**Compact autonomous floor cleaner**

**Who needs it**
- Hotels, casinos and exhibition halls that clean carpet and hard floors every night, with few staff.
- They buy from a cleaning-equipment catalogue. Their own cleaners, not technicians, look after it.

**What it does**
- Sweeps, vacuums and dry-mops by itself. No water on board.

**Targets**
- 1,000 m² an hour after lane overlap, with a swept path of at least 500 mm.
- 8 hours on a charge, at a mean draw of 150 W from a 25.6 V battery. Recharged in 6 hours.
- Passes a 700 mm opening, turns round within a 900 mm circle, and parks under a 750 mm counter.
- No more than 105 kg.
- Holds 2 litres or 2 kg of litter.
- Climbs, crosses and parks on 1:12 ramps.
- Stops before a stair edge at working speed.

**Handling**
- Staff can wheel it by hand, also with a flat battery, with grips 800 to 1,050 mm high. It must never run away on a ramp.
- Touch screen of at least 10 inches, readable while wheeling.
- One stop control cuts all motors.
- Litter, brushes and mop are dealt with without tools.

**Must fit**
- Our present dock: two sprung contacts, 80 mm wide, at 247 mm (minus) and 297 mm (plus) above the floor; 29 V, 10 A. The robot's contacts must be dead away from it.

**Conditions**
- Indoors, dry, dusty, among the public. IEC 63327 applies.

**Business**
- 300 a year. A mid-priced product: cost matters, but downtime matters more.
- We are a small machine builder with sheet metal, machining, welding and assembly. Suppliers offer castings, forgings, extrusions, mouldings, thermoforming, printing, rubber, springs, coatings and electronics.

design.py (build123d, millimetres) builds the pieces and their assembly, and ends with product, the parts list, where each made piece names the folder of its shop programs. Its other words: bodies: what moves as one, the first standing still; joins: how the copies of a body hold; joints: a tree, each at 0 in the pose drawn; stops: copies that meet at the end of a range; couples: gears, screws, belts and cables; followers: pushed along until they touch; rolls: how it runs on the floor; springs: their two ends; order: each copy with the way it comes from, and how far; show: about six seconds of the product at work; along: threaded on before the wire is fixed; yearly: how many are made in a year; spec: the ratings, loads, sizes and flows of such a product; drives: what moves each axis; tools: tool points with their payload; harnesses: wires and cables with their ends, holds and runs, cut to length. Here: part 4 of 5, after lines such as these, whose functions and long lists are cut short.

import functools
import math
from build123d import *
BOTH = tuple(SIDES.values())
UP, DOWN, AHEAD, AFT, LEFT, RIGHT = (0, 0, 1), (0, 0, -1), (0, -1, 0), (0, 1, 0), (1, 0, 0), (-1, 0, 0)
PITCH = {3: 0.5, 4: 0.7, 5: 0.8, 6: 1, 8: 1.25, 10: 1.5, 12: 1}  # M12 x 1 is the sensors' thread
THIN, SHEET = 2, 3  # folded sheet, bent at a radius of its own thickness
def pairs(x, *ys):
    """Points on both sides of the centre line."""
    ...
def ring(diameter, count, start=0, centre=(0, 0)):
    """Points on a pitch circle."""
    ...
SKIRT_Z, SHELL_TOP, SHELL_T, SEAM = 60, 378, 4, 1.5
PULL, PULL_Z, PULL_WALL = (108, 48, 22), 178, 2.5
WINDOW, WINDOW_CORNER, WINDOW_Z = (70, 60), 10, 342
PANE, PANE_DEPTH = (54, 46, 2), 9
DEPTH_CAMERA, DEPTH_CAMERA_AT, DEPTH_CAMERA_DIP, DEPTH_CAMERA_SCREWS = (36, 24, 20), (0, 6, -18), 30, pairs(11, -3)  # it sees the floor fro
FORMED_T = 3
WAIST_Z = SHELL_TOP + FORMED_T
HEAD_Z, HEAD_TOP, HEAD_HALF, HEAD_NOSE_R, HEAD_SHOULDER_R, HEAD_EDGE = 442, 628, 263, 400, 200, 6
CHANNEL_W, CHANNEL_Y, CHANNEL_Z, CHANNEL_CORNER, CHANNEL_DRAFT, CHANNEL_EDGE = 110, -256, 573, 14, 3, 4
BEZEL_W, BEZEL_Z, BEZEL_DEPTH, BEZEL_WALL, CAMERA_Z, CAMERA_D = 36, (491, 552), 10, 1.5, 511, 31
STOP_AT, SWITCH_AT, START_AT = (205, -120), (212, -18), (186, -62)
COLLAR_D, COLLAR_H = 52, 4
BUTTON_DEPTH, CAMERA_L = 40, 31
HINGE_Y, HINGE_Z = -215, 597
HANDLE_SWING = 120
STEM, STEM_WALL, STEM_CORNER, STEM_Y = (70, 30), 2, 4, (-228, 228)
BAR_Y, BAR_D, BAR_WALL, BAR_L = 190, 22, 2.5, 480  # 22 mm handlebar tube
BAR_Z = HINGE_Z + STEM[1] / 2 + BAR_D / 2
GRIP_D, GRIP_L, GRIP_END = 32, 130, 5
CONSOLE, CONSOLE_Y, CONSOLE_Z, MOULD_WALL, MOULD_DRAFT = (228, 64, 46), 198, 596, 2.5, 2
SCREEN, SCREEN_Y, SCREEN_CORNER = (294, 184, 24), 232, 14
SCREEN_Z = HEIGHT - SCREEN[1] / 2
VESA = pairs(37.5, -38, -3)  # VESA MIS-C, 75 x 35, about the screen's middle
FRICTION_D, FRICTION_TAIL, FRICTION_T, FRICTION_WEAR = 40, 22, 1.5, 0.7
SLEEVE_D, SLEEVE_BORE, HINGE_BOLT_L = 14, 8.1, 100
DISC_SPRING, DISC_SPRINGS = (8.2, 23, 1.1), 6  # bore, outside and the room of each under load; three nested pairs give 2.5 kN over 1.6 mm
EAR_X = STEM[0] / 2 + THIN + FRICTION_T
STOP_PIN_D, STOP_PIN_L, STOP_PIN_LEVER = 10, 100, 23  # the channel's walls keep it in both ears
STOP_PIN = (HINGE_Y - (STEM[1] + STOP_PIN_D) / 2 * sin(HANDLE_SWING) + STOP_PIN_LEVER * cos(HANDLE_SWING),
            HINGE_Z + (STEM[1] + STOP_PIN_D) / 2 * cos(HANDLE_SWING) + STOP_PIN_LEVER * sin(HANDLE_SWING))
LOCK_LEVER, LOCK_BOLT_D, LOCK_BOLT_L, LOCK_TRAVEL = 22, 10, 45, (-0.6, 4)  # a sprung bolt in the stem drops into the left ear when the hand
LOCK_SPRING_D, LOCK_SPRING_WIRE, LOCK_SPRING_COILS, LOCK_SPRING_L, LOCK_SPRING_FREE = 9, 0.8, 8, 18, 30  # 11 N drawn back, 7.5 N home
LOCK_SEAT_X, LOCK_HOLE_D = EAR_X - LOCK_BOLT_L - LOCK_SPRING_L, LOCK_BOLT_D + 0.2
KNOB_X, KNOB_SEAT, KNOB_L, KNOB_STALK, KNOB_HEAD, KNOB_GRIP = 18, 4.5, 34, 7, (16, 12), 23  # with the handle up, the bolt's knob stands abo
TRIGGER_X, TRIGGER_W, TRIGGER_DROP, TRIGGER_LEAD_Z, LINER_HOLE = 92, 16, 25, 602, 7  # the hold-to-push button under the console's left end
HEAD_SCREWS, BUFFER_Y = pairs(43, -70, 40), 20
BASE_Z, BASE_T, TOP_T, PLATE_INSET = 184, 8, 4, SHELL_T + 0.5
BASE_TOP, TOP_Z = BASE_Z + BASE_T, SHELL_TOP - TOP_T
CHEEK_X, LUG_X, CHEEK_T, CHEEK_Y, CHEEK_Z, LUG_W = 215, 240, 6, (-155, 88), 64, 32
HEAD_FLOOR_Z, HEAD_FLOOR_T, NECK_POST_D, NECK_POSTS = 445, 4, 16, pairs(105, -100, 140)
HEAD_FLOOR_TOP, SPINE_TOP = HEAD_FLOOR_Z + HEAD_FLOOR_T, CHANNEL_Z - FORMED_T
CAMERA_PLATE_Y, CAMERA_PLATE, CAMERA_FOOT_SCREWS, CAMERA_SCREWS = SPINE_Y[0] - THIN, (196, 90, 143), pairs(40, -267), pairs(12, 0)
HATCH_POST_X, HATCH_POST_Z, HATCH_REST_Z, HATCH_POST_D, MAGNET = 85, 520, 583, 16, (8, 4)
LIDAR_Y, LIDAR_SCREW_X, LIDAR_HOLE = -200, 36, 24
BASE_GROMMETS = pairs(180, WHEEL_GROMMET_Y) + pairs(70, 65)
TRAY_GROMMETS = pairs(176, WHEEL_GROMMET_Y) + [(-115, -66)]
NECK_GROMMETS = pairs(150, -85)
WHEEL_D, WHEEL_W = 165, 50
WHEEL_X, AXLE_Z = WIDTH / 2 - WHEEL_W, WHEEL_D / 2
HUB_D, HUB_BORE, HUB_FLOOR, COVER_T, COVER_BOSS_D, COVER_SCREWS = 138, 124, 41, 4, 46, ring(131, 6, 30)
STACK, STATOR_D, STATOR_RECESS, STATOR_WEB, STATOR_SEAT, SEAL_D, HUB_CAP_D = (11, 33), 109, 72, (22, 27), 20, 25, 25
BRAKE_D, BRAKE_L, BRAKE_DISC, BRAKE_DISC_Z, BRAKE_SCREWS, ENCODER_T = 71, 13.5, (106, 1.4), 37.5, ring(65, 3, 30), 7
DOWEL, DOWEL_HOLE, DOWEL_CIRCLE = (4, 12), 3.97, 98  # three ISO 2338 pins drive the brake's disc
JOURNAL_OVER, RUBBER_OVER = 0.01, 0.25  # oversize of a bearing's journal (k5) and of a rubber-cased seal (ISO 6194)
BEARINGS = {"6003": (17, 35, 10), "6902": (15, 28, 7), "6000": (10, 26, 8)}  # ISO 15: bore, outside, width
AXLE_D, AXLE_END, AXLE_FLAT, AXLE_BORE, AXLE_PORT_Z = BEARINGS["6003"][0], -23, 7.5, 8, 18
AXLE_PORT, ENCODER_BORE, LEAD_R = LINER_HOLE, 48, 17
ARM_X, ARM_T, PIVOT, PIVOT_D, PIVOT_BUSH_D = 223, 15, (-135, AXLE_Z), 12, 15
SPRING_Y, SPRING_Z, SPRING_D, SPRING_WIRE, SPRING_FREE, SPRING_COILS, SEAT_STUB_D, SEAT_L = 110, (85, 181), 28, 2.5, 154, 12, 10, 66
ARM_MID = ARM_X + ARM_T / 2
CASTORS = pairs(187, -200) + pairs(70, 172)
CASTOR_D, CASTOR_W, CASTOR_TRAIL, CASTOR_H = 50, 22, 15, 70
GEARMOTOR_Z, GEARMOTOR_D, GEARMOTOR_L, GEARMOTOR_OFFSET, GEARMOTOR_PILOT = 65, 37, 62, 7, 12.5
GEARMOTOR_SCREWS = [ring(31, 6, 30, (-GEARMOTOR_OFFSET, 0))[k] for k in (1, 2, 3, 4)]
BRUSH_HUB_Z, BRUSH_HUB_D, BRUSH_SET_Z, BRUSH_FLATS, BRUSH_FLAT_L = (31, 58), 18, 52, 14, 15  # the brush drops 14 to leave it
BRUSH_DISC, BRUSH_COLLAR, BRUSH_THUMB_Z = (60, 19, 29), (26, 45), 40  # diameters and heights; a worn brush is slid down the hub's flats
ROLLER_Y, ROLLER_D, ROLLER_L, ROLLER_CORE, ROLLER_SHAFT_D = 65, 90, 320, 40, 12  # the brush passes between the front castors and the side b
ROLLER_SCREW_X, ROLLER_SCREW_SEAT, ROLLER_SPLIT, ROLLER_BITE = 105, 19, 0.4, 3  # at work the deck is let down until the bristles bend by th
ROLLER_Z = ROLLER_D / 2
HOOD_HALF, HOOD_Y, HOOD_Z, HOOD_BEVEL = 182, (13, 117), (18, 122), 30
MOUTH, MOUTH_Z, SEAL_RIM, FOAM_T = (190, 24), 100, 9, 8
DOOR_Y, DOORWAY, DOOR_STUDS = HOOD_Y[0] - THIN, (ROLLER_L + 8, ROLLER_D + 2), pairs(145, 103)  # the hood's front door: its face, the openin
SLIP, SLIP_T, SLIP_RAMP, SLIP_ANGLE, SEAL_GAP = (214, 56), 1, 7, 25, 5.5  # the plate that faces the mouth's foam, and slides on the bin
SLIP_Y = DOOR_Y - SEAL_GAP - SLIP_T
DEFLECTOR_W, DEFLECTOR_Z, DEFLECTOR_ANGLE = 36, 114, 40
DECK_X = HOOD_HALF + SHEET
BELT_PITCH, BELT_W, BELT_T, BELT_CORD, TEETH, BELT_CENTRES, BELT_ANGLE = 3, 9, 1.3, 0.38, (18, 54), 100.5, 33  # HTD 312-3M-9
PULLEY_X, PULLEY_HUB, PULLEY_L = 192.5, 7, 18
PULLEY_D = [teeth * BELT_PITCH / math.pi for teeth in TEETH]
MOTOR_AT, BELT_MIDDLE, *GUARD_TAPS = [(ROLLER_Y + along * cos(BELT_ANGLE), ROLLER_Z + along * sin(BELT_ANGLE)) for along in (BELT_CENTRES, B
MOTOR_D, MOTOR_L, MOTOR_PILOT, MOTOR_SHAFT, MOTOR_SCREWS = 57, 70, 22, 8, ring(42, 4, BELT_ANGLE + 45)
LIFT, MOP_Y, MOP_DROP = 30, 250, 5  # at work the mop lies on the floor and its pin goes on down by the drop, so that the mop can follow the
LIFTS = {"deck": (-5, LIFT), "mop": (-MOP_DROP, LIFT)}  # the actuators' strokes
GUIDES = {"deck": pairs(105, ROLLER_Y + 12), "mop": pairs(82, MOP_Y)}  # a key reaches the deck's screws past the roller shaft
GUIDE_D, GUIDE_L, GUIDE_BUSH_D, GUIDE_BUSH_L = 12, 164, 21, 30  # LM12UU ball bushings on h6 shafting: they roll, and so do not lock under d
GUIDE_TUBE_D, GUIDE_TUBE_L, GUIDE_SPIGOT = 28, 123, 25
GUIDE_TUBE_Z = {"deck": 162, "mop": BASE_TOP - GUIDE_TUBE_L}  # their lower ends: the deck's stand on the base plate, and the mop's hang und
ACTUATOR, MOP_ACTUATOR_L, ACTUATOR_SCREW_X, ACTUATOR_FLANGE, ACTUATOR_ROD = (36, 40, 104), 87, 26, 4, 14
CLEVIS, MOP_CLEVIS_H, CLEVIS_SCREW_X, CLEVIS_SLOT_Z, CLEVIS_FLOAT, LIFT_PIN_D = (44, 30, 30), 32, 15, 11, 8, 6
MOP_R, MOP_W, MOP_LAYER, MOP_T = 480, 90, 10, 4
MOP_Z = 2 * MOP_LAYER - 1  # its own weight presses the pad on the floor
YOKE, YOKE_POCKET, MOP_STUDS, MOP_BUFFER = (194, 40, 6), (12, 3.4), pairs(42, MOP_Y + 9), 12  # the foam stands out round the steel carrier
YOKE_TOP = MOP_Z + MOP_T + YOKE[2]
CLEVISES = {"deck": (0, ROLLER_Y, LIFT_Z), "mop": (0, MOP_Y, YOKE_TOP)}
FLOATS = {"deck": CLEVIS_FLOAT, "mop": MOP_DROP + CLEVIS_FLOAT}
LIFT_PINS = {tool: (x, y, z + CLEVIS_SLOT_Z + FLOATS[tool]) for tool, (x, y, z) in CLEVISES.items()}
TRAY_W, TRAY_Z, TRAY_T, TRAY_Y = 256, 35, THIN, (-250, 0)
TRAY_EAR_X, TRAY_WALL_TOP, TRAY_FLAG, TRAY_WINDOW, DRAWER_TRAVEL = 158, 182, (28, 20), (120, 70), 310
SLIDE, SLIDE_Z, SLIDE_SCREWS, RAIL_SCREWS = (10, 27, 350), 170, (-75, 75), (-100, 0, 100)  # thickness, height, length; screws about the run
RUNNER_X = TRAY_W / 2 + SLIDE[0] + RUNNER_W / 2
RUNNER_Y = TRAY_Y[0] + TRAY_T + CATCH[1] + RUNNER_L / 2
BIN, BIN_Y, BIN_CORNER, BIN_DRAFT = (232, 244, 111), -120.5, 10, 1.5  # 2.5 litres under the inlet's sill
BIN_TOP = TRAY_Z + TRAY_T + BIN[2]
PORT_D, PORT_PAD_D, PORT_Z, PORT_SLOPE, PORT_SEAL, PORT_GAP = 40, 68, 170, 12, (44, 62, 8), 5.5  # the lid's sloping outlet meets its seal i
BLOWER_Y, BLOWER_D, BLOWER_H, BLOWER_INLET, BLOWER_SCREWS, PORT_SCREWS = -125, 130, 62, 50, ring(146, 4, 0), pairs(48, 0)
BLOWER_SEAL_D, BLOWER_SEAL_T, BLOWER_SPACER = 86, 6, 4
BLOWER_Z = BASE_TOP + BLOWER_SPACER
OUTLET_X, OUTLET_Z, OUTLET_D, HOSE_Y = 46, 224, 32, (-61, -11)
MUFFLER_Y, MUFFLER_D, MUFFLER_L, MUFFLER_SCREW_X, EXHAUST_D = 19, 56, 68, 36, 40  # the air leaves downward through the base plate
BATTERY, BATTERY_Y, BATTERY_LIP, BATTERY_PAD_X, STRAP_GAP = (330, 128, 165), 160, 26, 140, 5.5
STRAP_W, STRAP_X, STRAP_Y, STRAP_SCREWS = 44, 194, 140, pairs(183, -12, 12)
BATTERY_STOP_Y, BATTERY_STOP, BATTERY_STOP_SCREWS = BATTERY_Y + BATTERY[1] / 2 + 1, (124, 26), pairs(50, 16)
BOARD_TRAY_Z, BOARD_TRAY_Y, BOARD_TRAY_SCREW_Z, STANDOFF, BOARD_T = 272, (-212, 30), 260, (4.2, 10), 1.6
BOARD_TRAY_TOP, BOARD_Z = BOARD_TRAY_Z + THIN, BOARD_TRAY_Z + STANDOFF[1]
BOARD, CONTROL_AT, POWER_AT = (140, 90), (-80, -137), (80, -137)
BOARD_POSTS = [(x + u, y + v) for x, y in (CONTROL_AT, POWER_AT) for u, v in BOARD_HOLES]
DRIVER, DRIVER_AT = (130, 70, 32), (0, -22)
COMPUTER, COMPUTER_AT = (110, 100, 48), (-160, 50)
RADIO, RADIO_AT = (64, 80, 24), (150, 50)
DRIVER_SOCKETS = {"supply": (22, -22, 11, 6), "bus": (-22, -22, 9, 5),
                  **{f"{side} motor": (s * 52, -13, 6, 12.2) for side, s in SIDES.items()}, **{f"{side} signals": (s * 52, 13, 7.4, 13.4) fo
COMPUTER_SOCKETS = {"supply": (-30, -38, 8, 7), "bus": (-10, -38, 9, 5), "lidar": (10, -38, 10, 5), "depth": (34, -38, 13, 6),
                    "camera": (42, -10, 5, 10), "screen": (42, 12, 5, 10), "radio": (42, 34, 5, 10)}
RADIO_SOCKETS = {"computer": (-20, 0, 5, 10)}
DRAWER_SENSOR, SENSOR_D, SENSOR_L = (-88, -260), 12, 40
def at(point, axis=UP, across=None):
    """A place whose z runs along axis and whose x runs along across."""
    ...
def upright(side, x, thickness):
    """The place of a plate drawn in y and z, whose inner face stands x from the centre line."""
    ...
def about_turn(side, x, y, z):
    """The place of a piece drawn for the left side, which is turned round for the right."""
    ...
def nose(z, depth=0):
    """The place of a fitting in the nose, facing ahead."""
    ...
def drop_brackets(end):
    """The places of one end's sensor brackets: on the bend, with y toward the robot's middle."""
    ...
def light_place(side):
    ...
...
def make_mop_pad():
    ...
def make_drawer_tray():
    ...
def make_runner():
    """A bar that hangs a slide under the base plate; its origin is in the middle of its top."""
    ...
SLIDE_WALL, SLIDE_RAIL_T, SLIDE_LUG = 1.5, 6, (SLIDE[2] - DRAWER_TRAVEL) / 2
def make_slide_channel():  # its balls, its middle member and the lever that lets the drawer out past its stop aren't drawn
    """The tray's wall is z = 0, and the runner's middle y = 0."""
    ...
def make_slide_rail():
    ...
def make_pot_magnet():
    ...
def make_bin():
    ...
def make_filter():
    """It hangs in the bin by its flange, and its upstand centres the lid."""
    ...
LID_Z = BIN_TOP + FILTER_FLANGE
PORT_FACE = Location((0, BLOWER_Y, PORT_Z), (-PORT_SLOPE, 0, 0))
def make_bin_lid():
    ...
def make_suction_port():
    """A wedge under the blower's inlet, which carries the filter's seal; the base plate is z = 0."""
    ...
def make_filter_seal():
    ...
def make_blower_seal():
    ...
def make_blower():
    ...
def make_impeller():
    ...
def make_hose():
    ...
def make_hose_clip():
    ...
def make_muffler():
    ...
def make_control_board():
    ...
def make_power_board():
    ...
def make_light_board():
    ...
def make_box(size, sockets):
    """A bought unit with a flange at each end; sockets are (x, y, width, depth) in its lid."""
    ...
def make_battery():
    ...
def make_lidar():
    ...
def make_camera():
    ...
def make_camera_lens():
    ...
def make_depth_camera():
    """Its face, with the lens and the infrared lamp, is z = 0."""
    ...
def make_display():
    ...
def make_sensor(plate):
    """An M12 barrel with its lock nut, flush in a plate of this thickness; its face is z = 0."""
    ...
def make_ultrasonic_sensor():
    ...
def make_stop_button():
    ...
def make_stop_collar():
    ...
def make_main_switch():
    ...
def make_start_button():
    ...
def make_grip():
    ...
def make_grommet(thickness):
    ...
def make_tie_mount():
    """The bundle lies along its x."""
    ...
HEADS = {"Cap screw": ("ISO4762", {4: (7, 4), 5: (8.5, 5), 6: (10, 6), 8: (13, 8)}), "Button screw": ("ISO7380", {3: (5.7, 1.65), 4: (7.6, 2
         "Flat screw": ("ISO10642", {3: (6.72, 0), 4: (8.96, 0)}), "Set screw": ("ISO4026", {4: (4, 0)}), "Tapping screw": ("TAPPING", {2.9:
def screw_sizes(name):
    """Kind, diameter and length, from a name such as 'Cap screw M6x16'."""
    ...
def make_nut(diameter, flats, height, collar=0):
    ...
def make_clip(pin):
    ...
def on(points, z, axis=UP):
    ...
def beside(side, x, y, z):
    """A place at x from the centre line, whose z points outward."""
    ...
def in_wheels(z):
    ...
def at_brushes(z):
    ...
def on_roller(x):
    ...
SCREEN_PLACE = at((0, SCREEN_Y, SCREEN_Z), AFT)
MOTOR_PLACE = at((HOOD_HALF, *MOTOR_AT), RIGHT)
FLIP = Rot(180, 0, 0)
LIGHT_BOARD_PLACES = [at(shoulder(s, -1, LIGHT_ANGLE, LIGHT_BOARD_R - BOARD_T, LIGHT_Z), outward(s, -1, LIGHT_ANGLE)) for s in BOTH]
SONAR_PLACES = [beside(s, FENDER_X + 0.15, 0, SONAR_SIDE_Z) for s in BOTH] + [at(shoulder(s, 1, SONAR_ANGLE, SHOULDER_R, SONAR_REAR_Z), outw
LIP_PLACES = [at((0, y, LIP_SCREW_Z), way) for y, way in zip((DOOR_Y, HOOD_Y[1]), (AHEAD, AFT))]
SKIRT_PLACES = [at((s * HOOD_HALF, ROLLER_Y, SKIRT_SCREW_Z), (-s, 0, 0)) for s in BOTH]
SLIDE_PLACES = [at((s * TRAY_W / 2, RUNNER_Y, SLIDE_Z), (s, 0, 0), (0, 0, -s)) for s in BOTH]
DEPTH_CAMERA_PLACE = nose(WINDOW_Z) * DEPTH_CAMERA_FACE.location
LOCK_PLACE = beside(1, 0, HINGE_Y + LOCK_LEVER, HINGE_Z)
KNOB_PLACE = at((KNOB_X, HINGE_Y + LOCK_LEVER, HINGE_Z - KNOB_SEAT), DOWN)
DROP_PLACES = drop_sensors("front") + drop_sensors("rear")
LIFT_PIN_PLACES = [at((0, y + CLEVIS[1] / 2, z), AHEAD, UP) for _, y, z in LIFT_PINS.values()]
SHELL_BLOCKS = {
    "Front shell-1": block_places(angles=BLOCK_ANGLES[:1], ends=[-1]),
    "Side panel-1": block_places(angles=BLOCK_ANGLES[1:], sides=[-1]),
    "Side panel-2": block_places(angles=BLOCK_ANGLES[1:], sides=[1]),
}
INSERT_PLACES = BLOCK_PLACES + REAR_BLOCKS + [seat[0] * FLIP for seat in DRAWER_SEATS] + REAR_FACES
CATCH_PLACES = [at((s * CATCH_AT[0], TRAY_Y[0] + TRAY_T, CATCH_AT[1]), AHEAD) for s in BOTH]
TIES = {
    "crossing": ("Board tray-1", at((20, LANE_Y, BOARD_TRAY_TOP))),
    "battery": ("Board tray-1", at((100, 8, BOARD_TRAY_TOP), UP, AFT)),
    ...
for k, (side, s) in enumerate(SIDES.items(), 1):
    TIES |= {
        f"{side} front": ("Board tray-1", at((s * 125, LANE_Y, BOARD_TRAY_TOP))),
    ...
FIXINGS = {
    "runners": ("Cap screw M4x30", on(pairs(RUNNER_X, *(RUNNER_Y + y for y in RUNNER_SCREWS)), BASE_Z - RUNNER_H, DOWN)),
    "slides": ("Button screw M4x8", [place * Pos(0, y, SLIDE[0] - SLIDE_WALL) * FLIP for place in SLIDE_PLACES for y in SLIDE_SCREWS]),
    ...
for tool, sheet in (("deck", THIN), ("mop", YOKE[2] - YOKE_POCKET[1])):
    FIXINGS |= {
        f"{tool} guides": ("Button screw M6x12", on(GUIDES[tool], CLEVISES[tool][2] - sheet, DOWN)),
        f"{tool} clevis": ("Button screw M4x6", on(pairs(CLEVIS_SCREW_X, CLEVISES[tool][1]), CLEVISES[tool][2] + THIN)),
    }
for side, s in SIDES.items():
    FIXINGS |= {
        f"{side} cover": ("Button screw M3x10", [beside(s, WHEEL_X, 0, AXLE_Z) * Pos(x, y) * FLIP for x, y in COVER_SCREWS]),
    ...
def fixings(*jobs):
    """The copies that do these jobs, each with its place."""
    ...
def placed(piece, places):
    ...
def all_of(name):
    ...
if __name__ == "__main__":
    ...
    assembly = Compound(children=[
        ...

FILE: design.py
        nose(WINDOW_Z, PANE_DEPTH) * make_window_pane(),  # Window pane-1
        DEPTH_CAMERA_PLACE * make_depth_camera(),  # Depth camera-1
        *placed(make_light_lens(), map(light_place, BOTH)),  # Light lens
        *placed(make_light_housing(), [place * Pos(0, 0, BOARD_T) for place in LIGHT_BOARD_PLACES]),  # Light housing
        *placed(make_light_board(), LIGHT_BOARD_PLACES),  # Light board
        *placed(make_ultrasonic_sensor(), SONAR_PLACES),  # Ultrasonic sensor
        Location((0, 0, SHELL_TOP)) * make_waist_cover(),  # Waist cover-1
        Location((0, LIDAR_Y, WAIST_Z)) * make_lidar(),  # Lidar-1

        Location() * make_head_shell(),  # Head shell-1
        HATCH_PLACE * make_hatch(),  # Hatch-1
        HATCH_PLACE * make_camera_bezel(),  # Camera bezel-1
        *placed(make_hatch_post(), [seat[0] for seat in HATCH_SEATS]),  # Hatch post
        *placed(make_hatch_rest(), [seat[0] for seat in HATCH_RESTS]),  # Hatch rest
        *placed(make_ring(0, *MAGNET), [seat[0] for seat in HATCH_SEATS]),  # Magnet
        at((0, CAMERA_PLATE_Y, CAMERA_Z), AHEAD) * make_camera(),  # Camera-1
        at((0, CAMERA_PLATE_Y - CAMERA_L, CAMERA_Z), AHEAD) * make_camera_lens(),  # Camera lens-1
        Location((*STOP_AT, HEAD_TOP)) * make_stop_collar(),  # Stop collar-1
        Location((*STOP_AT, HEAD_TOP + COLLAR_H)) * make_stop_button(),  # Stop button-1
        Location((*SWITCH_AT, HEAD_TOP)) * make_main_switch(),  # Main switch-1
        Location((*START_AT, HEAD_TOP)) * make_start_button(),  # Start button-1
        *placed(make_nut(22, 27, 4), on([STOP_AT, SWITCH_AT], HEAD_TOP - FORMED_T, DOWN)),  # Panel nut M22
        at((*START_AT, HEAD_TOP - FORMED_T), DOWN) * make_nut(19, 22, 3),  # Panel nut M19-1

        Location((0, 0, SPINE_TOP)) * make_hinge_bracket(),  # Hinge bracket-1
        beside(1, -STOP_PIN_L / 2, *STOP_PIN) * make_ring(0, STOP_PIN_D, STOP_PIN_L),  # Stop pin-1
        beside(1, EAR_X + SHEET + DISC_SPRINGS * DISC_SPRING[2], HINGE_Y, HINGE_Z) * make_hinge_bolt(),  # Hinge bolt-1
        *placed(make_hinge_plate(), [upright(s, STEM[0] / 2, THIN) * Pos(HINGE_Y, HINGE_Z) for s in BOTH]),  # Hinge plate
        *placed(make_friction_washer(), [upright(s, EAR_X - FRICTION_T, FRICTION_T) * Pos(HINGE_Y, HINGE_Z) for s in BOTH]),  # Friction washer
        *placed(make_ring(*DISC_SPRING), [beside(1, EAR_X + SHEET + k * DISC_SPRING[2], HINGE_Y, HINGE_Z) for k in range(DISC_SPRINGS)]),  # Spring washer
        beside(-1, EAR_X + SHEET, HINGE_Y, HINGE_Z) * make_nut(8, 13, 6.8, 9.2),  # Lock nut M8-1
        Location((0, BUFFER_Y, CHANNEL_Z)) * make_ring(0, 22, HINGE_Z - STEM[1] / 2 - CHANNEL_Z),  # Buffer-1
        Location((0, HINGE_Y, HINGE_Z)) * make_stem(),  # Stem-1
        beside(1, 0, HINGE_Y, HINGE_Z) * make_hinge_sleeve(),  # Hinge sleeve-1
        LOCK_PLACE * make_lock_sleeve(),  # Lock sleeve-1
        LOCK_PLACE * Pos(0, 0, LOCK_SEAT_X) * make_lock_spring(),  # Lock spring-1
        LOCK_PLACE * make_lock_bolt(),  # Lock bolt-1
        KNOB_PLACE * make_lock_knob(),  # Lock knob-1
        at((0, STEM_Y[0], HINGE_Z), AHEAD) * make_stem_plug(),  # Stem plug-1
        Location((0, BAR_Y, BAR_Z)) * make_crossbar(),  # Crossbar-1
        Location((TRIGGER_X, BAR_Y, BAR_Z)) * make_trigger(),  # Trigger-1
        *placed(make_grip(), [beside(s, BAR_L / 2 + GRIP_END - GRIP_L, BAR_Y, BAR_Z) for s in BOTH]),  # Grip
        Location((0, CONSOLE_Y, CONSOLE_Z)) * make_console(),  # Console-1
        Location((0, SCREEN_Y, SCREEN_Z)) * make_screen_bracket(),  # Screen bracket-1
        SCREEN_PLACE * make_screen_back(),  # Screen back-1
        SCREEN_PLACE * make_screen_frame(),  # Screen frame-1
        SCREEN_PLACE * Location((0, 0, SHEET)) * make_display(),  # Display-1

        *placed(make_wheel_arm(), [upright(s, ARM_X, ARM_T) for s in BOTH]),  # Wheel arm
        *placed(make_stepped((18, 0, 1.5), (PIVOT_BUSH_D + 0.04, -6.5, 0), bore=PIVOT_D + 0.02), [p for s in BOTH for p in (beside(s, ARM_X + ARM_T, *PIVOT), beside(s, ARM_X, *PIVOT) * FLIP)]),  # Pivot bush
        *placed(make_pivot_pin(), [beside(s, LUG_X + CHEEK_T, *PIVOT) * FLIP for s in BOTH]),  # Pivot pin
        *placed(make_clip(PIVOT_D), [beside(s, LUG_X + CHEEK_T - PIN_GRIP - 1.15, *PIVOT) for s in BOTH]),  # Pin clip
        *placed(make_spring(), on(pairs(ARM_MID, SPRING_Y), SPRING_Z[0])),  # Spring
        *placed(make_spring_seat(), on(pairs(ARM_MID, SPRING_Y), BASE_Z, DOWN)),  # Spring seat
        *placed(make_axle_cap(), on(pairs(ARM_MID, 0), CAP_Z)),  # Axle cap
        *placed(make_axle(), in_wheels(0)),  # Axle
        *placed(make_ring(AXLE_PORT - 1, AXLE_PORT - 0.1, 7), on(pairs(WHEEL_X + AXLE_PORT_Z, 0), AXLE_Z + AXLE_BORE / 2) + [beside(1, STEM[0] / 2 - 4.5, BAR_Y, TRIGGER_LEAD_Z)]),  # Port liner
        *placed(make_stator(), in_wheels(0)),  # Wheel stator
        *placed(make_ring(STATOR_D + 1, HUB_BORE - 0.05, STACK[1] - STACK[0]), in_wheels(STACK[0])),  # Wheel rotor
        *placed(make_encoder_head(), in_wheels(STATOR_WEB[0] - ENCODER_T)),  # Encoder head
        *placed(make_ring(COVER_BOSS_D + 0.05, 58, 7), in_wheels(COVER_T + 3)),  # Encoder ring
        *placed(make_brake_coil(), in_wheels(0)),  # Brake coil
        *placed(make_brake_disc(), in_wheels(BRAKE_DISC_Z)),  # Brake disc
        *placed(make_ring(0, *DOWEL), [place * Pos(x, y) for place in in_wheels(BRAKE_DISC_Z - 0.5) for x, y in ring(DOWEL_CIRCLE, 3)]),  # Brake dowel
        *placed(make_race("6003", False), in_wheels(COVER_T)),  # Cover bearing inner
        *placed(make_race("6003", True), in_wheels(COVER_T)),  # Cover bearing outer
        *placed(make_race("6902", False), in_wheels(HUB_FLOOR)),  # Hub bearing inner
        *placed(make_race("6902", True), in_wheels(HUB_FLOOR)),  # Hub bearing outer
        *placed(make_ring(AXLE_D, SEAL_D + RUBBER_OVER, 3), in_wheels(0)),  # Shaft seal
        *placed(make_wheel_hub(), in_wheels(0)),  # Wheel hub
        *placed(make_hub_cover(), in_wheels(0)),  # Hub cover
        *placed(make_ring(0, HUB_CAP_D + RUBBER_OVER, 1.8), in_wheels(WHEEL_W - 1.8)),  # Hub cap
        *placed(make_tyre(), in_wheels(0)),  # Tyre
        *placed(make_castor_stem(), on(CASTORS, 0)),  # Castor stem
        *placed(make_castor_fork(), on(CASTORS, 0)),  # Castor fork
        *placed(make_castor_wheel(), [beside(1, x, y + CASTOR_TRAIL, CASTOR_D / 2) for x, y in CASTORS]),  # Castor wheel

        *placed(make_brush_bracket(), at_brushes(GEARMOTOR_Z)),  # Brush bracket
        *placed(make_gearmotor(), at_brushes(GEARMOTOR_Z)),  # Gearmotor
        *placed(make_motor_shaft(6, 22, 15), at_brushes(GEARMOTOR_Z)),  # Gearmotor shaft
        *placed(make_brush_hub(), at_brushes(BRUSH_HUB_Z[0])),  # Brush hub
        *placed(make_side_brush(), at_brushes(0)),  # Side brush

        Location() * make_hood(),  # Hood-1
        at((0, HOOD_Y[0], 0), AHEAD) * make_hood_door(),  # Hood door-1
        *placed(make_stepped((5, 0, 15)), [at((x, HOOD_Y[0] + THIN, z), AHEAD) for x, z in DOOR_STUDS]),  # Door stud
        Location((0, HOOD_Y[0] + THIN, DEFLECTOR_Z), (-DEFLECTOR_ANGLE, 0, 0)) * make_deflector(),  # Deflector-1
        upright(1, HOOD_HALF, SHEET) * make_drive_side_plate(),  # Drive side plate-1
        upright(-1, HOOD_HALF, SHEET) * make_idle_side_plate(),  # Idle side plate-1
        *placed(make_bearing_housing(), on_roller(DECK_X)),  # Bearing housing
        *placed(make_race("6000", False), on_roller(HOOD_HALF)),  # Roller bearing inner
        *placed(make_race("6000", True), on_roller(HOOD_HALF)),  # Roller bearing outer
        on_roller(0)[1] * make_roller_shaft(),  # Roller shaft-1
        on_roller(0)[1] * make_brush_half(1),  # Upper brush half-1
        on_roller(0)[1] * make_brush_half(-1),  # Lower brush half-1
        on_roller(PULLEY_X)[1] * make_pulley(PULLEY_D[1], BEARINGS["6000"][0]),  # Roller pulley-1
        beside(1, PULLEY_X, *MOTOR_AT) * make_pulley(PULLEY_D[0], MOTOR_SHAFT),  # Motor pulley-1
        on_roller(PULLEY_X + PULLEY_HUB + 1)[1] * Rot(0, 0, BELT_ANGLE) * make_belt(),  # Belt-1
        on_roller(DECK_X)[1] * Rot(0, 0, BELT_ANGLE) * make_belt_cover(),  # Belt cover-1
        MOTOR_PLACE * make_roller_motor(),  # Roller motor-1
        MOTOR_PLACE * Rot(0, 0, 180) * make_motor_shaft(MOTOR_SHAFT, 28, 20),  # Roller motor shaft-1
        LIP_PLACES[0] * make_front_lip(),  # Front lip-1
        LIP_PLACES[1] * make_rear_lip(),  # Rear lip-1
        *placed(make_lip_bar(), [place * Pos(0, 0, THIN) for place in LIP_PLACES]),  # Lip bar
        *placed(make_side_skirt(), SKIRT_PLACES),  # Side skirt
        *placed(make_skirt_bar(), [place * Pos(0, 0, THIN) for place in SKIRT_PLACES]),  # Skirt bar
        at((0, SLIP_Y + SLIP_T / 3, MOUTH_Z), AFT) * make_mouth_seal(),  # Mouth seal-1
        at((0, SLIP_Y, MOUTH_Z), AFT) * make_slip_plate(),  # Slip plate-1

        *placed(make_guide_rod(), [p for tool in GUIDES for p in on(GUIDES[tool], CLEVISES[tool][2])]),  # Guide rod
        *placed(make_guide_bush(), [p for z in (GUIDE_TUBE_L - GUIDE_BUSH_L, 0) for tool in GUIDES for p in on(GUIDES[tool], GUIDE_TUBE_Z[tool] + z)]),  # Guide bush
        at(CLEVISES["deck"]) * make_clevis(),  # Clevis-1
        at(CLEVISES["mop"]) * make_mop_clevis(),  # Mop clevis-1
        Location((0, ROLLER_Y, BASE_TOP)) * make_actuator(),  # Lift actuator-1
        Location((0, ROLLER_Y, BASE_TOP)) * make_actuator_rod("deck", BASE_TOP),  # Actuator rod-1
        Location((0, MOP_Y, BASE_Z - MOP_ACTUATOR_L)) * make_mop_actuator(),  # Mop actuator-1
        Location((0, MOP_Y, BASE_Z - MOP_ACTUATOR_L)) * make_actuator_rod("mop", BASE_Z - MOP_ACTUATOR_L),  # Mop actuator rod-1
        *placed(make_lift_pin(), LIFT_PIN_PLACES),  # Lift pin
        *placed(make_clip(LIFT_PIN_D), [place * Pos(0, 0, LIFT_PIN_GRIP + 0.05) for place in LIFT_PIN_PLACES]),  # Lift pin clip
        Location((0, MOP_Y, MOP_Z + MOP_T)) * make_mop_yoke(),  # Mop yoke-1
        Location((0, 0, MOP_Z)) * make_mop_carrier(),  # Mop carrier-1
        *placed(make_stepped((5, 0, 20)), on(MOP_STUDS, MOP_Z)),  # Mop stud
        *placed(make_stepped((10, 0, 6.5), (20, 6.5, 11.5), bore=5), on(MOP_STUDS, YOKE_TOP) + [at((x, DOOR_Y, z), AHEAD) for x, z in DOOR_STUDS]),  # Knurled nut M5
        Location((0, 0, MOP_Z - MOP_LAYER)) * make_mop_cushion(),  # Mop cushion-1
        Location() * make_mop_pad(),  # Mop pad-1

        *placed(make_runner(), [about_turn(-s, -RUNNER_X, RUNNER_Y, BASE_Z) for s in BOTH]),  # Runner
        *placed(make_slide_channel(), SLIDE_PLACES),  # Slide channel
        *placed(make_slide_rail(), SLIDE_PLACES),  # Slide rail
        *placed(make_pot_magnet(), CATCH_PLACES),  # Pot magnet
        Location((0, 0, TRAY_Z)) * make_drawer_tray(),  # Drawer tray-1
        Location() * make_drawer_front(),  # Drawer front-1
        nose(PULL_Z) * make_drawer_pull(),  # Drawer pull-1
        *placed(make_drawer_post(), [seat[0] for seat in DRAWER_SEATS]),  # Drawer post
        at((0, BIN_Y, BIN_TOP), DOWN) * make_bin(),  # Bin-1
        Location((0, BIN_Y, BIN_TOP)) * make_filter(),  # Filter-1
        Location((0, BIN_Y, LID_Z)) * make_bin_lid(),  # Bin lid-1
        Location((0, BLOWER_Y, BASE_Z)) * make_suction_port(),  # Suction port-1
        PORT_FACE * Pos(0, 0, PORT_GAP - PORT_SEAL[2]) * make_filter_seal(),  # Filter seal-1
        Location((0, BLOWER_Y, BASE_TOP)) * make_blower_seal(),  # Blower seal-1
        *placed(make_ring(4.3, 8, BLOWER_SPACER), on([(x, BLOWER_Y + y) for x, y in BLOWER_SCREWS], BASE_TOP)),  # Spacer
        Location((0, BLOWER_Y, BLOWER_Z)) * make_blower(),  # Blower-1
        Location((0, BLOWER_Y, BLOWER_Z)) * make_impeller(),  # Impeller-1

        at((OUTLET_X, HOSE_Y[0], OUTLET_Z), AFT) * make_hose(),  # Hose-1
        *placed(make_hose_clip(), [at((OUTLET_X, y, OUTLET_Z), AFT) for y in (HOSE_Y[0] + 9, HOSE_Y[1] - 9)]),  # Hose clip
        Location((OUTLET_X, MUFFLER_Y, BASE_TOP)) * make_muffler(),  # Muffler-1

        Location((0, BATTERY_Y, BASE_TOP)) * make_battery_tray(),  # Battery tray-1
        Location((0, BATTERY_Y, BASE_TOP + THIN)) * make_battery(),  # Battery-1
        *placed(make_battery_pad(), on(pairs(BATTERY_PAD_X, STRAP_Y), BASE_TOP + THIN + BATTERY[2] + (STRAP_GAP - FOAM_T) / 2)),  # Battery pad
        Location((0, STRAP_Y, BASE_TOP + THIN)) * make_battery_strap(),  # Battery strap-1
        Location((0, BATTERY_STOP_Y, BASE_TOP)) * make_battery_stop(),  # Battery stop-1
        Location((0, 0, BOARD_TRAY_Z)) * make_board_tray(),  # Board tray-1
        *placed(make_ring(3, *STANDOFF), on(BOARD_POSTS, BOARD_TRAY_Z)),  # Standoff
        Location((*CONTROL_AT, BOARD_Z)) * make_control_board(),  # Control board-1
        Location((*POWER_AT, BOARD_Z)) * make_power_board(),  # Power board-1
        Location((*DRIVER_AT, BOARD_TRAY_TOP)) * make_box(DRIVER, DRIVER_SOCKETS),  # Wheel driver-1
        Location((*COMPUTER_AT, HEAD_FLOOR_TOP)) * make_box(COMPUTER, COMPUTER_SOCKETS),  # Computer-1
        Location((*RADIO_AT, HEAD_FLOOR_TOP)) * make_box(RADIO, RADIO_SOCKETS),  # Radio-1
        *placed(make_sensor_bracket(), drop_brackets("front") + drop_brackets("rear")),  # Sensor bracket
        *placed(make_sensor(SHEET), DROP_PLACES),  # Drop sensor
        Location((*DRAWER_SENSOR, BASE_Z)) * make_sensor(BASE_T),  # Drawer sensor-1
        *placed(make_grommet(BASE_T), on(BASE_GROMMETS, BASE_Z)),  # Base grommet
        *placed(make_grommet(THIN), on(TRAY_GROMMETS, BOARD_TRAY_Z)),  # Tray grommet
        *placed(make_grommet(TOP_T), on(NECK_GROMMETS, TOP_Z)),  # Top grommet
        *placed(make_grommet(HEAD_FLOOR_T), on(NECK_GROMMETS, HEAD_FLOOR_Z)),  # Head grommet
        *placed(make_tie_mount(), [place for _, place in TIES.values()]),  # Tie mount

        *all_of("Button screw M3x10"),  # Button screw M3x10
        *all_of("Button screw M3x12"),  # Button screw M3x12
        *all_of("Button screw M3x16"),  # Button screw M3x16
        *all_of("Button screw M3x30"),  # Button screw M3x30
        *all_of("Button screw M3x8"),  # Button screw M3x8
        *all_of("Button screw M4x12"),  # Button screw M4x12
        *all_of("Button screw M4x16"),  # Button screw M4x16
        *all_of("Button screw M4x6"),  # Button screw M4x6
        *all_of("Button screw M4x8"),  # Button screw M4x8
        *all_of("Button screw M6x12"),  # Button screw M6x12
        *all_of("Cap screw M4x10"),  # Cap screw M4x10
        *all_of("Cap screw M4x30"),  # Cap screw M4x30
        *all_of("Cap screw M5x10"),  # Cap screw M5x10
        *all_of("Cap screw M6x10"),  # Cap screw M6x10
        *all_of("Cap screw M6x20"),  # Cap screw M6x20
        *all_of("Cap screw M6x80"),  # Cap screw M6x80
        *all_of("Clinch nut M3"),  # Clinch nut M3
        *all_of("Clinch nut M4"),  # Clinch nut M4
        *all_of("Clinch nut M5"),  # Clinch nut M5
        *all_of("Clinch nut M6"),  # Clinch nut M6
        *all_of("Flat screw M3x12"),  # Flat screw M3x12
        *all_of("Flat screw M4x12"),  # Flat screw M4x12
        *all_of("Set screw M4x6"),  # Set screw M4x6
        *all_of("Tapping screw 2.9x9.5"),  # Tapping screw 2.9x9.5
        *all_of("Thumb screw M4x10"),  # Thumb screw M4x10
        *all_of("Thumb screw M4x35"),  # Thumb screw M4x35
    ])


# ---------------------------------------------------------------- The product

def some(piece, *numbers):
    return [f"{piece}-{n}" for n in numbers]


def each(piece, count):
    return some(piece, *range(1, count + 1))


def nth(number, *pieces):
    return [f"{piece}-{number}" for piece in pieces]


def made(material, finish, *pieces):
    return {piece: {"folder": piece.lower().replace(" ", "_"), "material": material, "finish": finish} for piece in pieces}


def bought(name, finish, grams, material=None, **more):
    return {"bought": name, "finish": finish, "grams": grams, **({"material": material} if material else {}), **more}


def threads(diameter, points, start, end, male=False, pitch=None):
    return [{"male": male, "d": diameter, "pitch": pitch or PITCH[diameter], "from": [x, y, start], "to": [x, y, end]} for x, y in points]


def put(copies, way=UP, travel=60):
    return {"put": [copies] if isinstance(copies, str) else list(copies), "from": list(way), "travel": travel}


def group(name, first, *steps):
    return {"group": name, "steps": [{"put": [first] if isinstance(first, str) else first}, *steps]}


def along_axes(places, travel=None):
    """Steps that bring each copy in along its own axis."""
    ways = {}
    for copy, place in places.items():
        ways.setdefault(tuple(round(v, 4) + 0 for v in Plane(place).z_dir), []).append(copy)
    return [put(copies, way, travel or 2 + max(screw_sizes(c.rpartition("-")[0])[2] for c in copies)) for way, copies in ways.items()]


def screw_in(*jobs):
    return along_axes(fixings(*jobs))


def screw_in_from_below(job, travel):
    """Screws between the cheeks are brought up from below, and then in along their axis."""
    return [{"put": step["put"], "path": [[travel * v for v in step["from"]], [0, 0, -BASE_Z]]} for step in screw_in(job)]


def press_in(job):
    return along_axes(fixings(job), 6)


def tie_mounts(host):
    return {f"Tie mount-{k}": place for k, (copy, place) in enumerate(TIES.values(), 1) if copy == host}


def blocks_of(shell):
    first = 4 * list(SHELL_BLOCKS).index(shell)
    return range(first + 1, first + 5)


def melt_in(*numbers):
    return along_axes({f"Insert-{k}": INSERT_PLACES[k - 1] for k in numbers}, 10)


def glue_blocks(shell, way):
    return [put(some("Shell block", *blocks_of(shell)), way, 40), *melt_in(*blocks_of(shell))]


def fit_drop_sensors(end, *numbers):
    return [put(some("Sensor bracket", *numbers)), *screw_in(f"{end} drop"), *along_axes({f"Drop sensor-{k}": DROP_PLACES[k - 1] for k in numbers}, 20)]


AXIS = [(0, 0)]
S235, DC01, FREE_CUTTING, ALUMINIUM = "mild steel S235", "steel DC01", "free-cutting steel 11SMnPb30", "aluminium 6061-T6"
WHITE, BLACK, FRAME_PAINT = "#f4f4f6 plastic", "#17181c plastic", "dark grey paint"
WHEEL_MOTOR = "frameless outer-rotor brushless motor 124 x 22, 24 V 150 W, 5 Nm, 15 Nm peak"
ENCODER = "magnetic ring encoder kit, 1024 lines, with Hall outputs, 5 V"
BRAKE = "spring-applied brake 71 x 13.5 with a two-faced disc, 24 V 8 W, 8 Nm"
CASTOR = "swivel castor 50 x 22, polyurethane, M10 stem, 40 kg"
GEARMOTOR = "DC gear motor 37 mm, 24 V 10 W, 30:1, 130 rpm"
ROLLER_MOTOR = "brushless motor 57 mm with built-in driver, 24 V 70 W, 3000 rpm"
LIFT_ACTUATOR = "self-locking linear actuator 24 V 10 W, 200 N, 35 mm stroke, with end switches and an adjustable eye"
MOP_ACTUATOR = "self-locking linear actuator 24 V 5 W, 100 N, 35 mm stroke, with end switches, a rear flange and an adjustable eye"
DRAWER_SLIDE = "telescopic ball slide 27 x 10 x 350, 310 travel, with end stops and a release lever, 15 kg a pair"
BLOWER = "brushless blower motor 130 mm with built-in driver, 24 V 55 W"
CAMERA = "wide-angle USB colour camera 5 V 1 W"

PIECES = {
    **made(S235, FRAME_PAINT, "Base plate", "Cheek", "Pivot lug", "Castor post", "Guide tube", "Mop guide tube", "Side frame", "Top plate", "Spine", "Hood", "Deflector", "Drive side plate", "Idle side plate"),
    **made(S235, "black paint", "Head floor", "Screen bracket"),
    **made(S235, "zinc steel", "Hinge plate", "Neck post", "Wheel arm", "Axle cap", "Brush bracket", "Sensor bracket", "Battery stop"),
    **made("structural steel S355", "zinc steel", "Hinge bracket", "Mop yoke"),
    **made("structural steel S355", FRAME_PAINT, "Mop carrier"),
    **made(DC01, "zinc steel", "Camera plate", "Battery tray", "Battery strap", "Clevis", "Mop clevis", "Hood door", "Lip bar", "Skirt bar", "Drawer tray"),
    **made("stainless steel 304", "stainless steel", "Slip plate"),
    **made(FREE_CUTTING, "zinc steel", "Pivot pin", "Lift pin", "Lock knob"),
    **made("steel C45", "blackened steel", "Axle"),
    **made("stainless steel 303", "stainless steel", "Roller shaft", "Lock sleeve"),
    **made("alloy steel 42CrMo4", "zinc steel", "Lock bolt"),
    **made("hardened shaft steel", "steel", "Guide rod"),
    **made("spring steel", "blackened steel", "Spring", "Lock spring"),
    **made(ALUMINIUM, "black anodised aluminium", "Wheel hub", "Hub cover"),
    **made(ALUMINIUM, "aluminium", "Bearing housing", "Brush hub", "Runner"),
    **made(S235, "#f4f4f6 paint", "Stem", "Crossbar"),
    **made("aluminium 5052-H32", "aluminium", "Board tray", "Head frame", "Nose rib"),
    **made("brass C260", "nickel", "Charging strip"),
    **made("phosphor bronze", "bronze", "Hinge sleeve"),
    **made("ABS", WHITE, "Front shell", "Dock panel", "Rear shell", "Side panel", "Drawer front", "Head shell", "Hatch", "Screen frame", "Shell block", "Rear block", "Hatch post", "Hatch rest", "Drawer post", "Light housing"),
    **made("ABS", BLACK, "Waist cover", "Console", "Screen back"),
    **made("PA12", BLACK, "Drawer pull", "Strip carrier", "Window housing", "Belt cover", "Suction port"),
    **made("PA12", WHITE, "Camera bezel"),
    **made("acrylic", "#6fe0ff plastic", "Light lens"),
    **made("acrylic", "#0c0f24 plastic", "Window pane"),  # passes infrared
    **made("acetal (POM)", "white plastic", "Spring seat"),
    **made("phenolic laminate", "brown plastic", "Friction washer"),
    **made("PP", "grey plastic", "Bin", "Bin lid"),
    **made("rubber EPDM", "black rubber", "Front lip", "Rear lip", "Side skirt", "Hose"),
    **made("foam", "black foam", "Mouth seal", "Filter seal", "Blower seal", "Battery pad", "Mop cushion"),  # the seals are of soft, semi-closed EPDM: 7 kPa when squeezed by a third
    **made("felt", "#23252e felt", "Mop pad"),
    **made("FR4", "green plastic", "Control board", "Power board", "Light board"),

    "Wheel stator": bought(WHEEL_MOTOR, "copper", 1150),
    "Wheel rotor": bought(WHEEL_MOTOR, "steel", 430),
    "Encoder head": bought(ENCODER, "green plastic", 15),
    "Encoder ring": bought(ENCODER, "blackened steel", 35),
    "Brake coil": bought(BRAKE, "zinc steel", 310, threads=threads(3, BRAKE_SCREWS, STATOR_WEB[1], STATOR_WEB[1] + 6)),
    "Brake disc": bought(BRAKE, "steel", 80),
    **{f"{name} bearing {race}": {"bought": f"BEARING {size}"} for name, size in (("Cover", "6003"), ("Hub", "6902"), ("Roller", "6000")) for race in ("inner", "outer")},
    "Shaft seal": bought("shaft lip seal 17 x 25 x 3", "black rubber", 3, "rubber NBR"),
    "Port liner": bought("nylon cable bush 7 x 6 x 7", "white plastic", 0.1, "PA6"),
    "Hub cap": bought("sealing end cap 25", "black rubber", 2, "rubber NBR"),
    "Tyre": bought("solid grooved tyre 165 x 50", "#2c2d31 rubber", 350, "rubber NR"),
    "Pivot bush": bought("flanged sintered bush 12 x 15 x 8, flange 18 x 1.5", "bronze", 4, "sintered bronze"),
    "Guide bush": bought("linear ball bearing LM12UU, 12 x 21 x 30, with wipers", "steel", 42, "bearing steel 100Cr6"),
    "Lift pin clip": {"bought": "DIN6799 5"},
    "Pin clip": {"bought": "DIN6799 9"},
    "Castor stem": bought(CASTOR, "zinc steel", 40, threads=threads(10, AXIS, CASTOR_H, CASTOR_H + 15, True)),
    "Castor fork": bought(CASTOR, "zinc steel", 100),
    "Castor wheel": bought(CASTOR, "#3a3c42 plastic", 50),
    "Gearmotor": bought(GEARMOTOR, "zinc steel", 200, threads=threads(3, GEARMOTOR_SCREWS, 0, 7)),
    "Gearmotor shaft": bought(GEARMOTOR, "steel", 10),
    "Side brush": bought("side brush 160, nylon tufts, with an M4 insert in its collar", BLACK, 70, "PA6",
                         threads=[{"male": False, "d": 4, "pitch": PITCH[4], "from": [BRUSH_COLLAR[0] / 2, 0, BRUSH_THUMB_Z], "to": [BRUSH_FLATS / 2, 0, BRUSH_THUMB_Z]}]),
    "Upper brush half": bought("half-shell roller brush 90 x 320, chevron tufted, with two M4 inserts", "#30343c plastic", 300, "PP",
                               threads=[{"male": False, "d": 4, "pitch": PITCH[4], "from": [0, ROLLER_SHAFT_D / 2, s * ROLLER_SCREW_X], "to": [0, ROLLER_CORE / 2, s * ROLLER_SCREW_X]} for s in BOTH]),
    "Lower brush half": bought("half-shell roller brush 90 x 320, chevron tufted, counterbored", "#30343c plastic", 300, "PP"),
    "Roller pulley": bought("timing pulley HTD 3M, 54 teeth, bore 10", "aluminium", 60, ALUMINIUM),
    "Motor pulley": bought("timing pulley HTD 3M, 18 teeth, bore 8", "aluminium", 10, ALUMINIUM),
    "Belt": bought("timing belt HTD 312-3M-9", "black rubber", 8, "rubber CR"),
    "Roller motor": bought(ROLLER_MOTOR, "black paint", 880, threads=threads(4, [(-y, z) for y, z in MOTOR_SCREWS], 0, 8)),
    "Roller motor shaft": bought(ROLLER_MOTOR, "steel", 17),
    "Lift actuator": bought(LIFT_ACTUATOR, "aluminium", 480),
    "Actuator rod": bought(LIFT_ACTUATOR, "stainless steel", 90),
    "Mop actuator": bought(MOP_ACTUATOR, "aluminium", 350),
    "Mop actuator rod": bought(MOP_ACTUATOR, "stainless steel", 90),
    "Slide channel": bought(DRAWER_SLIDE, "zinc steel", 210),
    "Slide rail": bought(DRAWER_SLIDE, "zinc steel", 110, threads=threads(4, [(0, y) for y in RAIL_SCREWS], 0, SLIDE_RAIL_T)),
    "Filter": bought("pleated polyester panel filter 232 x 244 x 25", "#e8e4d4 plastic", 280, "ABS"),
    "Blower": bought(BLOWER, BLACK, 800),
    "Impeller": bought(BLOWER, "aluminium", 150),
    "Hose clip": bought("worm-drive hose clip 25-40", "stainless steel", 15, "stainless steel 304"),
    "Muffler": bought("foam-lined angle silencer, 32 mm spigot", "grey plastic", 90, "ABS"),
    "Battery": bought("LiFePO4 battery pack 25.6 V 50 Ah with BMS protection, thermistor and CAN", "#2a4f8f plastic", 12000),
    "Wheel driver": bought("two-channel hub servo driver 24 V 2 x 15 A, CAN", "black paint", 430),
    "Computer": bought("fanless navigation computer with inertial unit, 12 V 15 W, CAN", "aluminium", 750),
    "Radio": bought("4G and Wi-Fi radio module with built-in aerials, USB 5 V 2 W", "grey plastic", 110),
    "Lidar": bought("2D time-of-flight lidar 25 m, 5 V 2 W", BLACK, 170),
    "Camera": bought(CAMERA, BLACK, 35, threads=threads(3, CAMERA_SCREWS, 0, 8)),
    "Camera lens": bought(CAMERA, "#5d6680 plastic", 5, "glass"),
    "Depth camera": bought("USB time-of-flight depth camera 36 x 24 x 20 with its own 940 nm light, 100 x 70 degrees, 5 V 2 W", "aluminium", 35,
                           threads=threads(3, DEPTH_CAMERA_SCREWS, -DEPTH_CAMERA[2], 7 - DEPTH_CAMERA[2])),
    "Display": bought("11.6 inch USB-C touch display module, 5 V 5 W", "#0c0f24 plastic", 650, threads=threads(4, VESA, 0, 8)),
    "Ultrasonic sensor": bought("flanged ultrasonic sensor 18 mm, 5 V, with JST socket", "#dcdde2 plastic", 12, "ABS"),
    "Drop sensor": bought("time-of-flight drop sensor M12, 12 V NPN open collector, 1 m, with lock nut and 4-pin M8 socket", "nickel", 25, threads=threads(SENSOR_D, AXIS, SHEET, 0, True)),
    "Drawer sensor": bought("inductive proximity sensor M12, flush, 4 mm range, 12 V NPN open collector, with lock nut and 4-pin M8 socket", "nickel", 25, threads=threads(SENSOR_D, AXIS, BASE_T, 0, True)),
    "Stop button": bought("emergency stop button 22 mm, 3 NC, 24 V 3 A", "#e0254a plastic", 45, threads=threads(22, AXIS, 0, -16, True, 1)),
    "Stop collar": bought("yellow legend collar for a 22 mm stop", "#f2cf3a plastic", 7, "PC"),
    "Main switch": bought("rotary selector switch 22 mm, three positions, 2 NO, 24 V 3 A", BLACK, 35, threads=threads(22, AXIS, 0, -14, True, 1)),
    "Start button": bought("push button 19 mm, 1 NO, 24 V 2 A", "stainless steel", 25, threads=threads(19, AXIS, 0, -14, True, 1)),
    "Trigger": bought("momentary handlebar push button with a clamp clip for 22 mm tube, 1 NO, 24 V 2 A, with leads", BLACK, 20),
    "Panel nut M22": bought("panel nut M22 x 1", "nickel", 6, "brass C360", threads=threads(22, AXIS, 0, 4, pitch=1)),
    "Panel nut M19": bought("panel nut M19 x 1", "nickel", 3, "brass C360", threads=threads(19, AXIS, 0, 3, pitch=1)),
    "Grip": bought("handlebar grip 22 x 130", "black rubber", 55, "TPE"),
    "Stem plug": bought("ribbed tube plug 70 x 30", WHITE, 7, "TPE"),
    "Buffer": bought("self-adhesive rubber buffer 22 x 9", "black rubber", 4, "rubber"),
    "Spring washer": bought("disc spring washer DIN 2093 23 x 8.2 x 1, 1.7 high when free", "blackened steel", 3, "spring steel"),  # drawn flat
    "Hinge bolt": bought("hexagon bolt ISO 4014 M8 x 100, class 8.8", "zinc steel", 45, "steel 23MnB4", threads=threads(8, AXIS, 22 - HINGE_BOLT_L, -HINGE_BOLT_L, True)),
    "Pot magnet": bought("countersunk pot magnet 16 x 5, 40 N", "nickel", 6),
    "Spacer": bought("spacer sleeve 4.3 x 8 x 4", "nickel", 1, "brass C360"),
    **{f"{name} grommet": bought(f"open grommet 28 x 22, groove {groove}", "black rubber", 4, "rubber EPDM") for name, groove in (("Base", BASE_T), ("Tray", THIN), ("Top", TOP_T), ("Head", HEAD_FLOOR_T))},
    "Tie mount": bought("self-adhesive cable tie mount 19 x 19", "white plastic", 1, "PA6"),
    "Stop pin": {"bought": "ISO2338 10x100"},
    "Brake dowel": {"bought": "ISO2338 4x12"},
    "Mop stud": {"bought": "STUD M5x20"},
    "Door stud": {"bought": "STUD M5x15"},
    "Knurled nut M5": {"bought": "DIN466 M5"},
    "Magnet": {"bought": "MAGNET 8x4"},
    "Insert": {"bought": "INSERT M4x8"},
    "Stud": {"bought": "STUD M4x22"},
    "Standoff": {"bought": "STANDOFF M3x10"},
    "Nut M4": {"bought": "ISO4032 M4"},
    "Lock nut M8": {"bought": "ISO7040 M8"},
    **{name: {"bought": f"{'CLINCH' if 'Clinch' in name else HEADS[screw_sizes(name)[0]][0]} {name.split()[-1]}"} for name, _ in FIXINGS.values()},
}
PIECES["Button screw M4x16"]["finish"] = "blackened steel"
for length, grams in ((10, 9), (35, 11)):
    PIECES[f"Thumb screw M4x{length}"] |= {"finish": "zinc steel", "grams": grams, "material": FREE_CUTTING, "threads": threads(4, AXIS, 0, -length, True)}
for pulley, bore in (("Roller pulley", BEARINGS["6000"][0]), ("Motor pulley", MOTOR_SHAFT)):
    PIECES[pulley]["threads"] = [{"male": False, "d": 4, "pitch": PITCH[4], "from": [bore / 2 + 6, 0, PULLEY_HUB / 2], "to": [bore / 2, 0, PULLEY_HUB / 2]}]

BODIES = {
    "chassis": ["Base plate-1"],
    "handle": [*nth(1, "Stem", "Stem plug", "Hinge sleeve", "Lock sleeve", "Lock spring", "Crossbar", "Trigger", "Console", "Screen bracket", "Screen back", "Screen frame", "Display"), "Port liner-3",
               *[c for piece in ("Grip", "Hinge plate", "Friction washer") for c in each(piece, 2)], *tie_mounts("Stem-1"), *fixings("console", "stem nuts", "stem", "display", "screen back")],
    "lock": [*nth(1, "Lock bolt", "Lock knob"), *fixings("knob")],
    "drawer": [*nth(1, "Drawer tray", "Drawer front", "Drawer pull", "Bin", "Filter", "Bin lid"), *each("Slide rail", 2), *each("Drawer post", 4), *some("Insert", 17, 18, 19, 20), *fixings("drawer front", "rails")],
    "deck": [*nth(1, "Hood", "Hood door", "Slip plate", "Deflector", "Drive side plate", "Idle side plate", "Front lip", "Rear lip", "Roller motor", "Belt", "Belt cover", "Mouth seal", "Clevis"),
             *[c for piece in ("Bearing housing", "Roller bearing outer", "Lip bar", "Side skirt", "Skirt bar", "Guide rod", "Door stud") for c in each(piece, 2)], *some("Knurled nut M5", 3, 4),
             *fixings("hood nuts", "front lip nuts", "rear lip nuts", "front lip", "rear lip", "skirts", "housings", "roller motor", "belt cover", "deck guides", "deck clevis")],
    "roller": [*nth(1, "Roller shaft", "Upper brush half", "Lower brush half", "Roller pulley"), *each("Roller bearing inner", 2), *fixings("roller brush", "roller pulley")],
    "roller rotor": [*nth(1, "Roller motor shaft", "Motor pulley"), *fixings("motor pulley")],
    "fan": ["Impeller-1"],
    "deck rod": nth(1, "Actuator rod", "Lift pin", "Lift pin clip"),
    "mop rod": ["Mop actuator rod-1", *nth(2, "Lift pin", "Lift pin clip")],
    "mop": [*nth(1, "Mop yoke", "Mop carrier", "Mop cushion", "Mop pad", "Mop clevis"), *some("Guide rod", 3, 4),
            *each("Mop stud", 2), *each("Knurled nut M5", 2), *fixings("mop guides", "mop clevis")],
}
JOINTS = [
    # The hinge's nut is set for 22 Nm of friction, twice the moment of the handle's weight: 2.5 kN, 2.3 MPa on the washers. With 0.3 mm worn off, 15 Nm are left.
    {"name": "handle", "type": "hinge", "on": "chassis", "moves": "handle", "at": [0, HINGE_Y, HINGE_Z], "axis": LEFT, "range": [0, HANDLE_SWING], "holds_by": ["Friction washer-2", "Hinge bracket-1"]},
    {"name": "handle lock", "type": "slide", "on": "handle", "moves": "lock", "at": [KNOB_X, HINGE_Y + LOCK_LEVER, HINGE_Z], "axis": LEFT, "range": LOCK_TRAVEL, "after": {"handle": HANDLE_SWING}},
    {"name": "drawer", "type": "slide", "on": "chassis", "moves": "drawer", "at": [0, RUNNER_Y, SLIDE_Z], "axis": AHEAD, "range": [0, DRAWER_TRAVEL], "holds_by": ["Pot magnet-1", "Drawer tray-1"]},
    {"name": "deck lift", "type": "slide", "on": "chassis", "moves": "deck rod", "at": [0, ROLLER_Y, BASE_TOP], "axis": UP, "range": LIFTS["deck"]},
    {"name": "mop lift", "type": "slide", "on": "chassis", "moves": "mop rod", "at": [0, MOP_Y, BASE_Z - MOP_ACTUATOR_L], "axis": UP, "range": LIFTS["mop"]},
    *[{"name": f"{tool} float", "type": "slide", "on": f"{tool} rod", "moves": tool, "at": LIFT_PINS[tool], "axis": UP, "range": [0, FLOATS[tool]], "holds_by": "load"} for tool in FLOATS],
    {"name": "roller", "type": "hinge", "on": "deck", "moves": "roller", "at": [0, ROLLER_Y, ROLLER_Z], "axis": RIGHT},
    {"name": "fan", "type": "hinge", "on": "chassis", "moves": "fan", "at": [0, BLOWER_Y, BLOWER_Z + BLOWER_H - 8], "axis": UP},
    {"name": "roller rotor", "type": "hinge", "on": "deck", "moves": "roller rotor", "at": [HOOD_HALF, *MOTOR_AT], "axis": RIGHT},
]
ACTUATORS = {"deck": nth(1, "Lift actuator", "Actuator rod"), "mop": nth(1, "Mop actuator", "Mop actuator rod")}
STOPS = [
    {"joint": "handle", "at": 0, "between": ["Stem-1", "Buffer-1"]},
    {"joint": "handle", "at": HANDLE_SWING, "between": ["Stem-1", "Stop pin-1"]},
    {"joint": "drawer", "at": 0, "between": ["Drawer tray-1", "Pot magnet-1"]},
    {"joint": "drawer", "at": DRAWER_TRAVEL, "between": ["Slide rail-1", "Slide channel-1"]},
    *[{"joint": "handle lock", "at": end, "between": ["Lock knob-1", "Lock sleeve-1"]} for end in LOCK_TRAVEL],
    *[{"joint": f"{tool} lift", "at": end, "between": ACTUATORS[tool][::-1]} for tool, ends in LIFTS.items() for end in ends],
    *[{"joint": f"{tool} float", "at": end, "between": [clevis, f"Lift pin-{k}"]} for k, tool, clevis in ((1, "deck", "Clevis-1"), (2, "mop", "Mop clevis-1")) for end in (0, FLOATS[tool])],
]
DRIVES = [
    {"joint": "roller", "by": ["Roller motor-1", "Roller motor shaft-1"], "rated": 0.6, "peak": 1.5, "speed": 6000},
    {"joint": "fan", "by": ["Blower-1", "Impeller-1"], "rated": 0.035, "peak": 0.07, "speed": 72000},
    # What holds the lifts is their self-locking screw, and no brake
    *[{"joint": f"{tool} lift", "by": ACTUATORS[tool], "rated": force, "peak": 1.5 * force, "speed": 10, "brake": True} for tool, force in (("deck", 200), ("mop", 100))],
]
JOINS = [
    *[[c, "Base plate-1", "weld"] for c in each("Cheek", 2) + each("Pivot lug", 2) + each("Castor post", 4) + each("Guide tube", 2) + each("Mop guide tube", 2)],  # MIG fillets
    *[[c, sheet, "weld"] for c in nth(1, "Drive side plate", "Idle side plate") for sheet in nth(1, "Hood", "Deflector")],  # MIG stitches
    ["Crossbar-1", "Stem-1", "weld"],  # MIG
    *[[c, host, "press"] for host, *jobs in (("Board tray-1", "tray nuts"), ("Top plate-1", "neck nuts"), ("Spine-1", "spine nuts", "shell nuts", "head frame nuts"), ("Stem-1", "stem nuts"),
                                             ("Hood-1", "hood nuts", "rear lip nuts"), ("Hood door-1", "front lip nuts")) for c in fixings(*jobs)],
    *[[c, f"Side frame-{1 + k // 3}", "press"] for k, c in enumerate(fixings("frame nuts"))],
    *[[c, "Board tray-1", "press"] for c in each("Standoff", len(BOARD_POSTS))],
    # The ball bushings slip into their reamed tubes, flush with the ends, and are set in retaining compound: a press would pinch their balls.
    *[[c, tube, "glue"] for k, tube in enumerate(each("Guide tube", 2) + each("Mop guide tube", 2), 1) for c in some("Guide bush", k, k + 4)],
    *[[f"Shell block-{k}", shell, "glue"] for shell in SHELL_BLOCKS for k in blocks_of(shell)],
    *[[c, "Drawer front-1", "glue"] for c in each("Drawer post", 4)],
    # The knurled inserts are melted in
    *[[f"Insert-{k}", host, "press"] for k, host in enumerate(each("Shell block", 12) + each("Rear block", 4) + each("Drawer post", 4) + each("Rear block", 4), 1)],
    *[[f"Ultrasonic sensor-{k}", shell, "glue"] for k, shell in enumerate(("Side panel-1", "Side panel-2", "Rear shell-1", "Rear shell-1"), 1)],
    *[[f"Tie mount-{k}", host, "glue"] for k, (host, _) in enumerate(TIES.values(), 1)],
    *[[*nth(1, a, b), "glue"] for a, b in (("Dock panel", "Front shell"), ("Window housing", "Front shell"), ("Window pane", "Window housing"), ("Drawer pull", "Drawer front"), ("Camera bezel", "Hatch"), ("Buffer", "Head shell"),
                                           ("Mouth seal", "Hood door"), ("Slip plate", "Mouth seal"), ("Filter seal", "Suction port"), ("Blower seal", "Base plate"), ("Mop cushion", "Mop carrier"))],
    ["Mop pad-1", "Mop cushion-1", "glue"],  # hook-and-loop tape, so that the pad peels off for washing
    *[[c, "Battery strap-1", "glue"] for c in each("Battery pad", 2)],
    ["Stop pin-1", "Hinge bracket-1", "press"],
    *[[c, "Stem-1", "press"] for c in nth(1, "Hinge sleeve", "Lock sleeve", "Stem plug")],
    ["Trigger-1", "Crossbar-1", "clamp"],
    ["Port liner-3", "Stem-1", "glue"],
    *[[c, "Mop carrier-1", "press"] for c in each("Mop stud", 2)],
    *[[c, "Hood-1", "press"] for c in each("Door stud", 2)],
    ["Bin-1", "Drawer tray-1", "rests"],
    ["Filter-1", "Bin-1", "rests"],
    ["Bin lid-1", "Filter-1", "rests"],
    *[["Hose-1", c, "press"] for c in nth(1, "Blower", "Muffler")],  # pushed on by hand, and held by its clips
]
SPRINGS = [{"copy": "Lock spring-1", "from": ["handle", [LOCK_SEAT_X, HINGE_Y + LOCK_LEVER, HINGE_Z]], "to": ["lock", [LOCK_SEAT_X + LOCK_SPRING_L, HINGE_Y + LOCK_LEVER, HINGE_Z]]}]
WHEEL_STEPS, BRUSH_STEPS = [], []
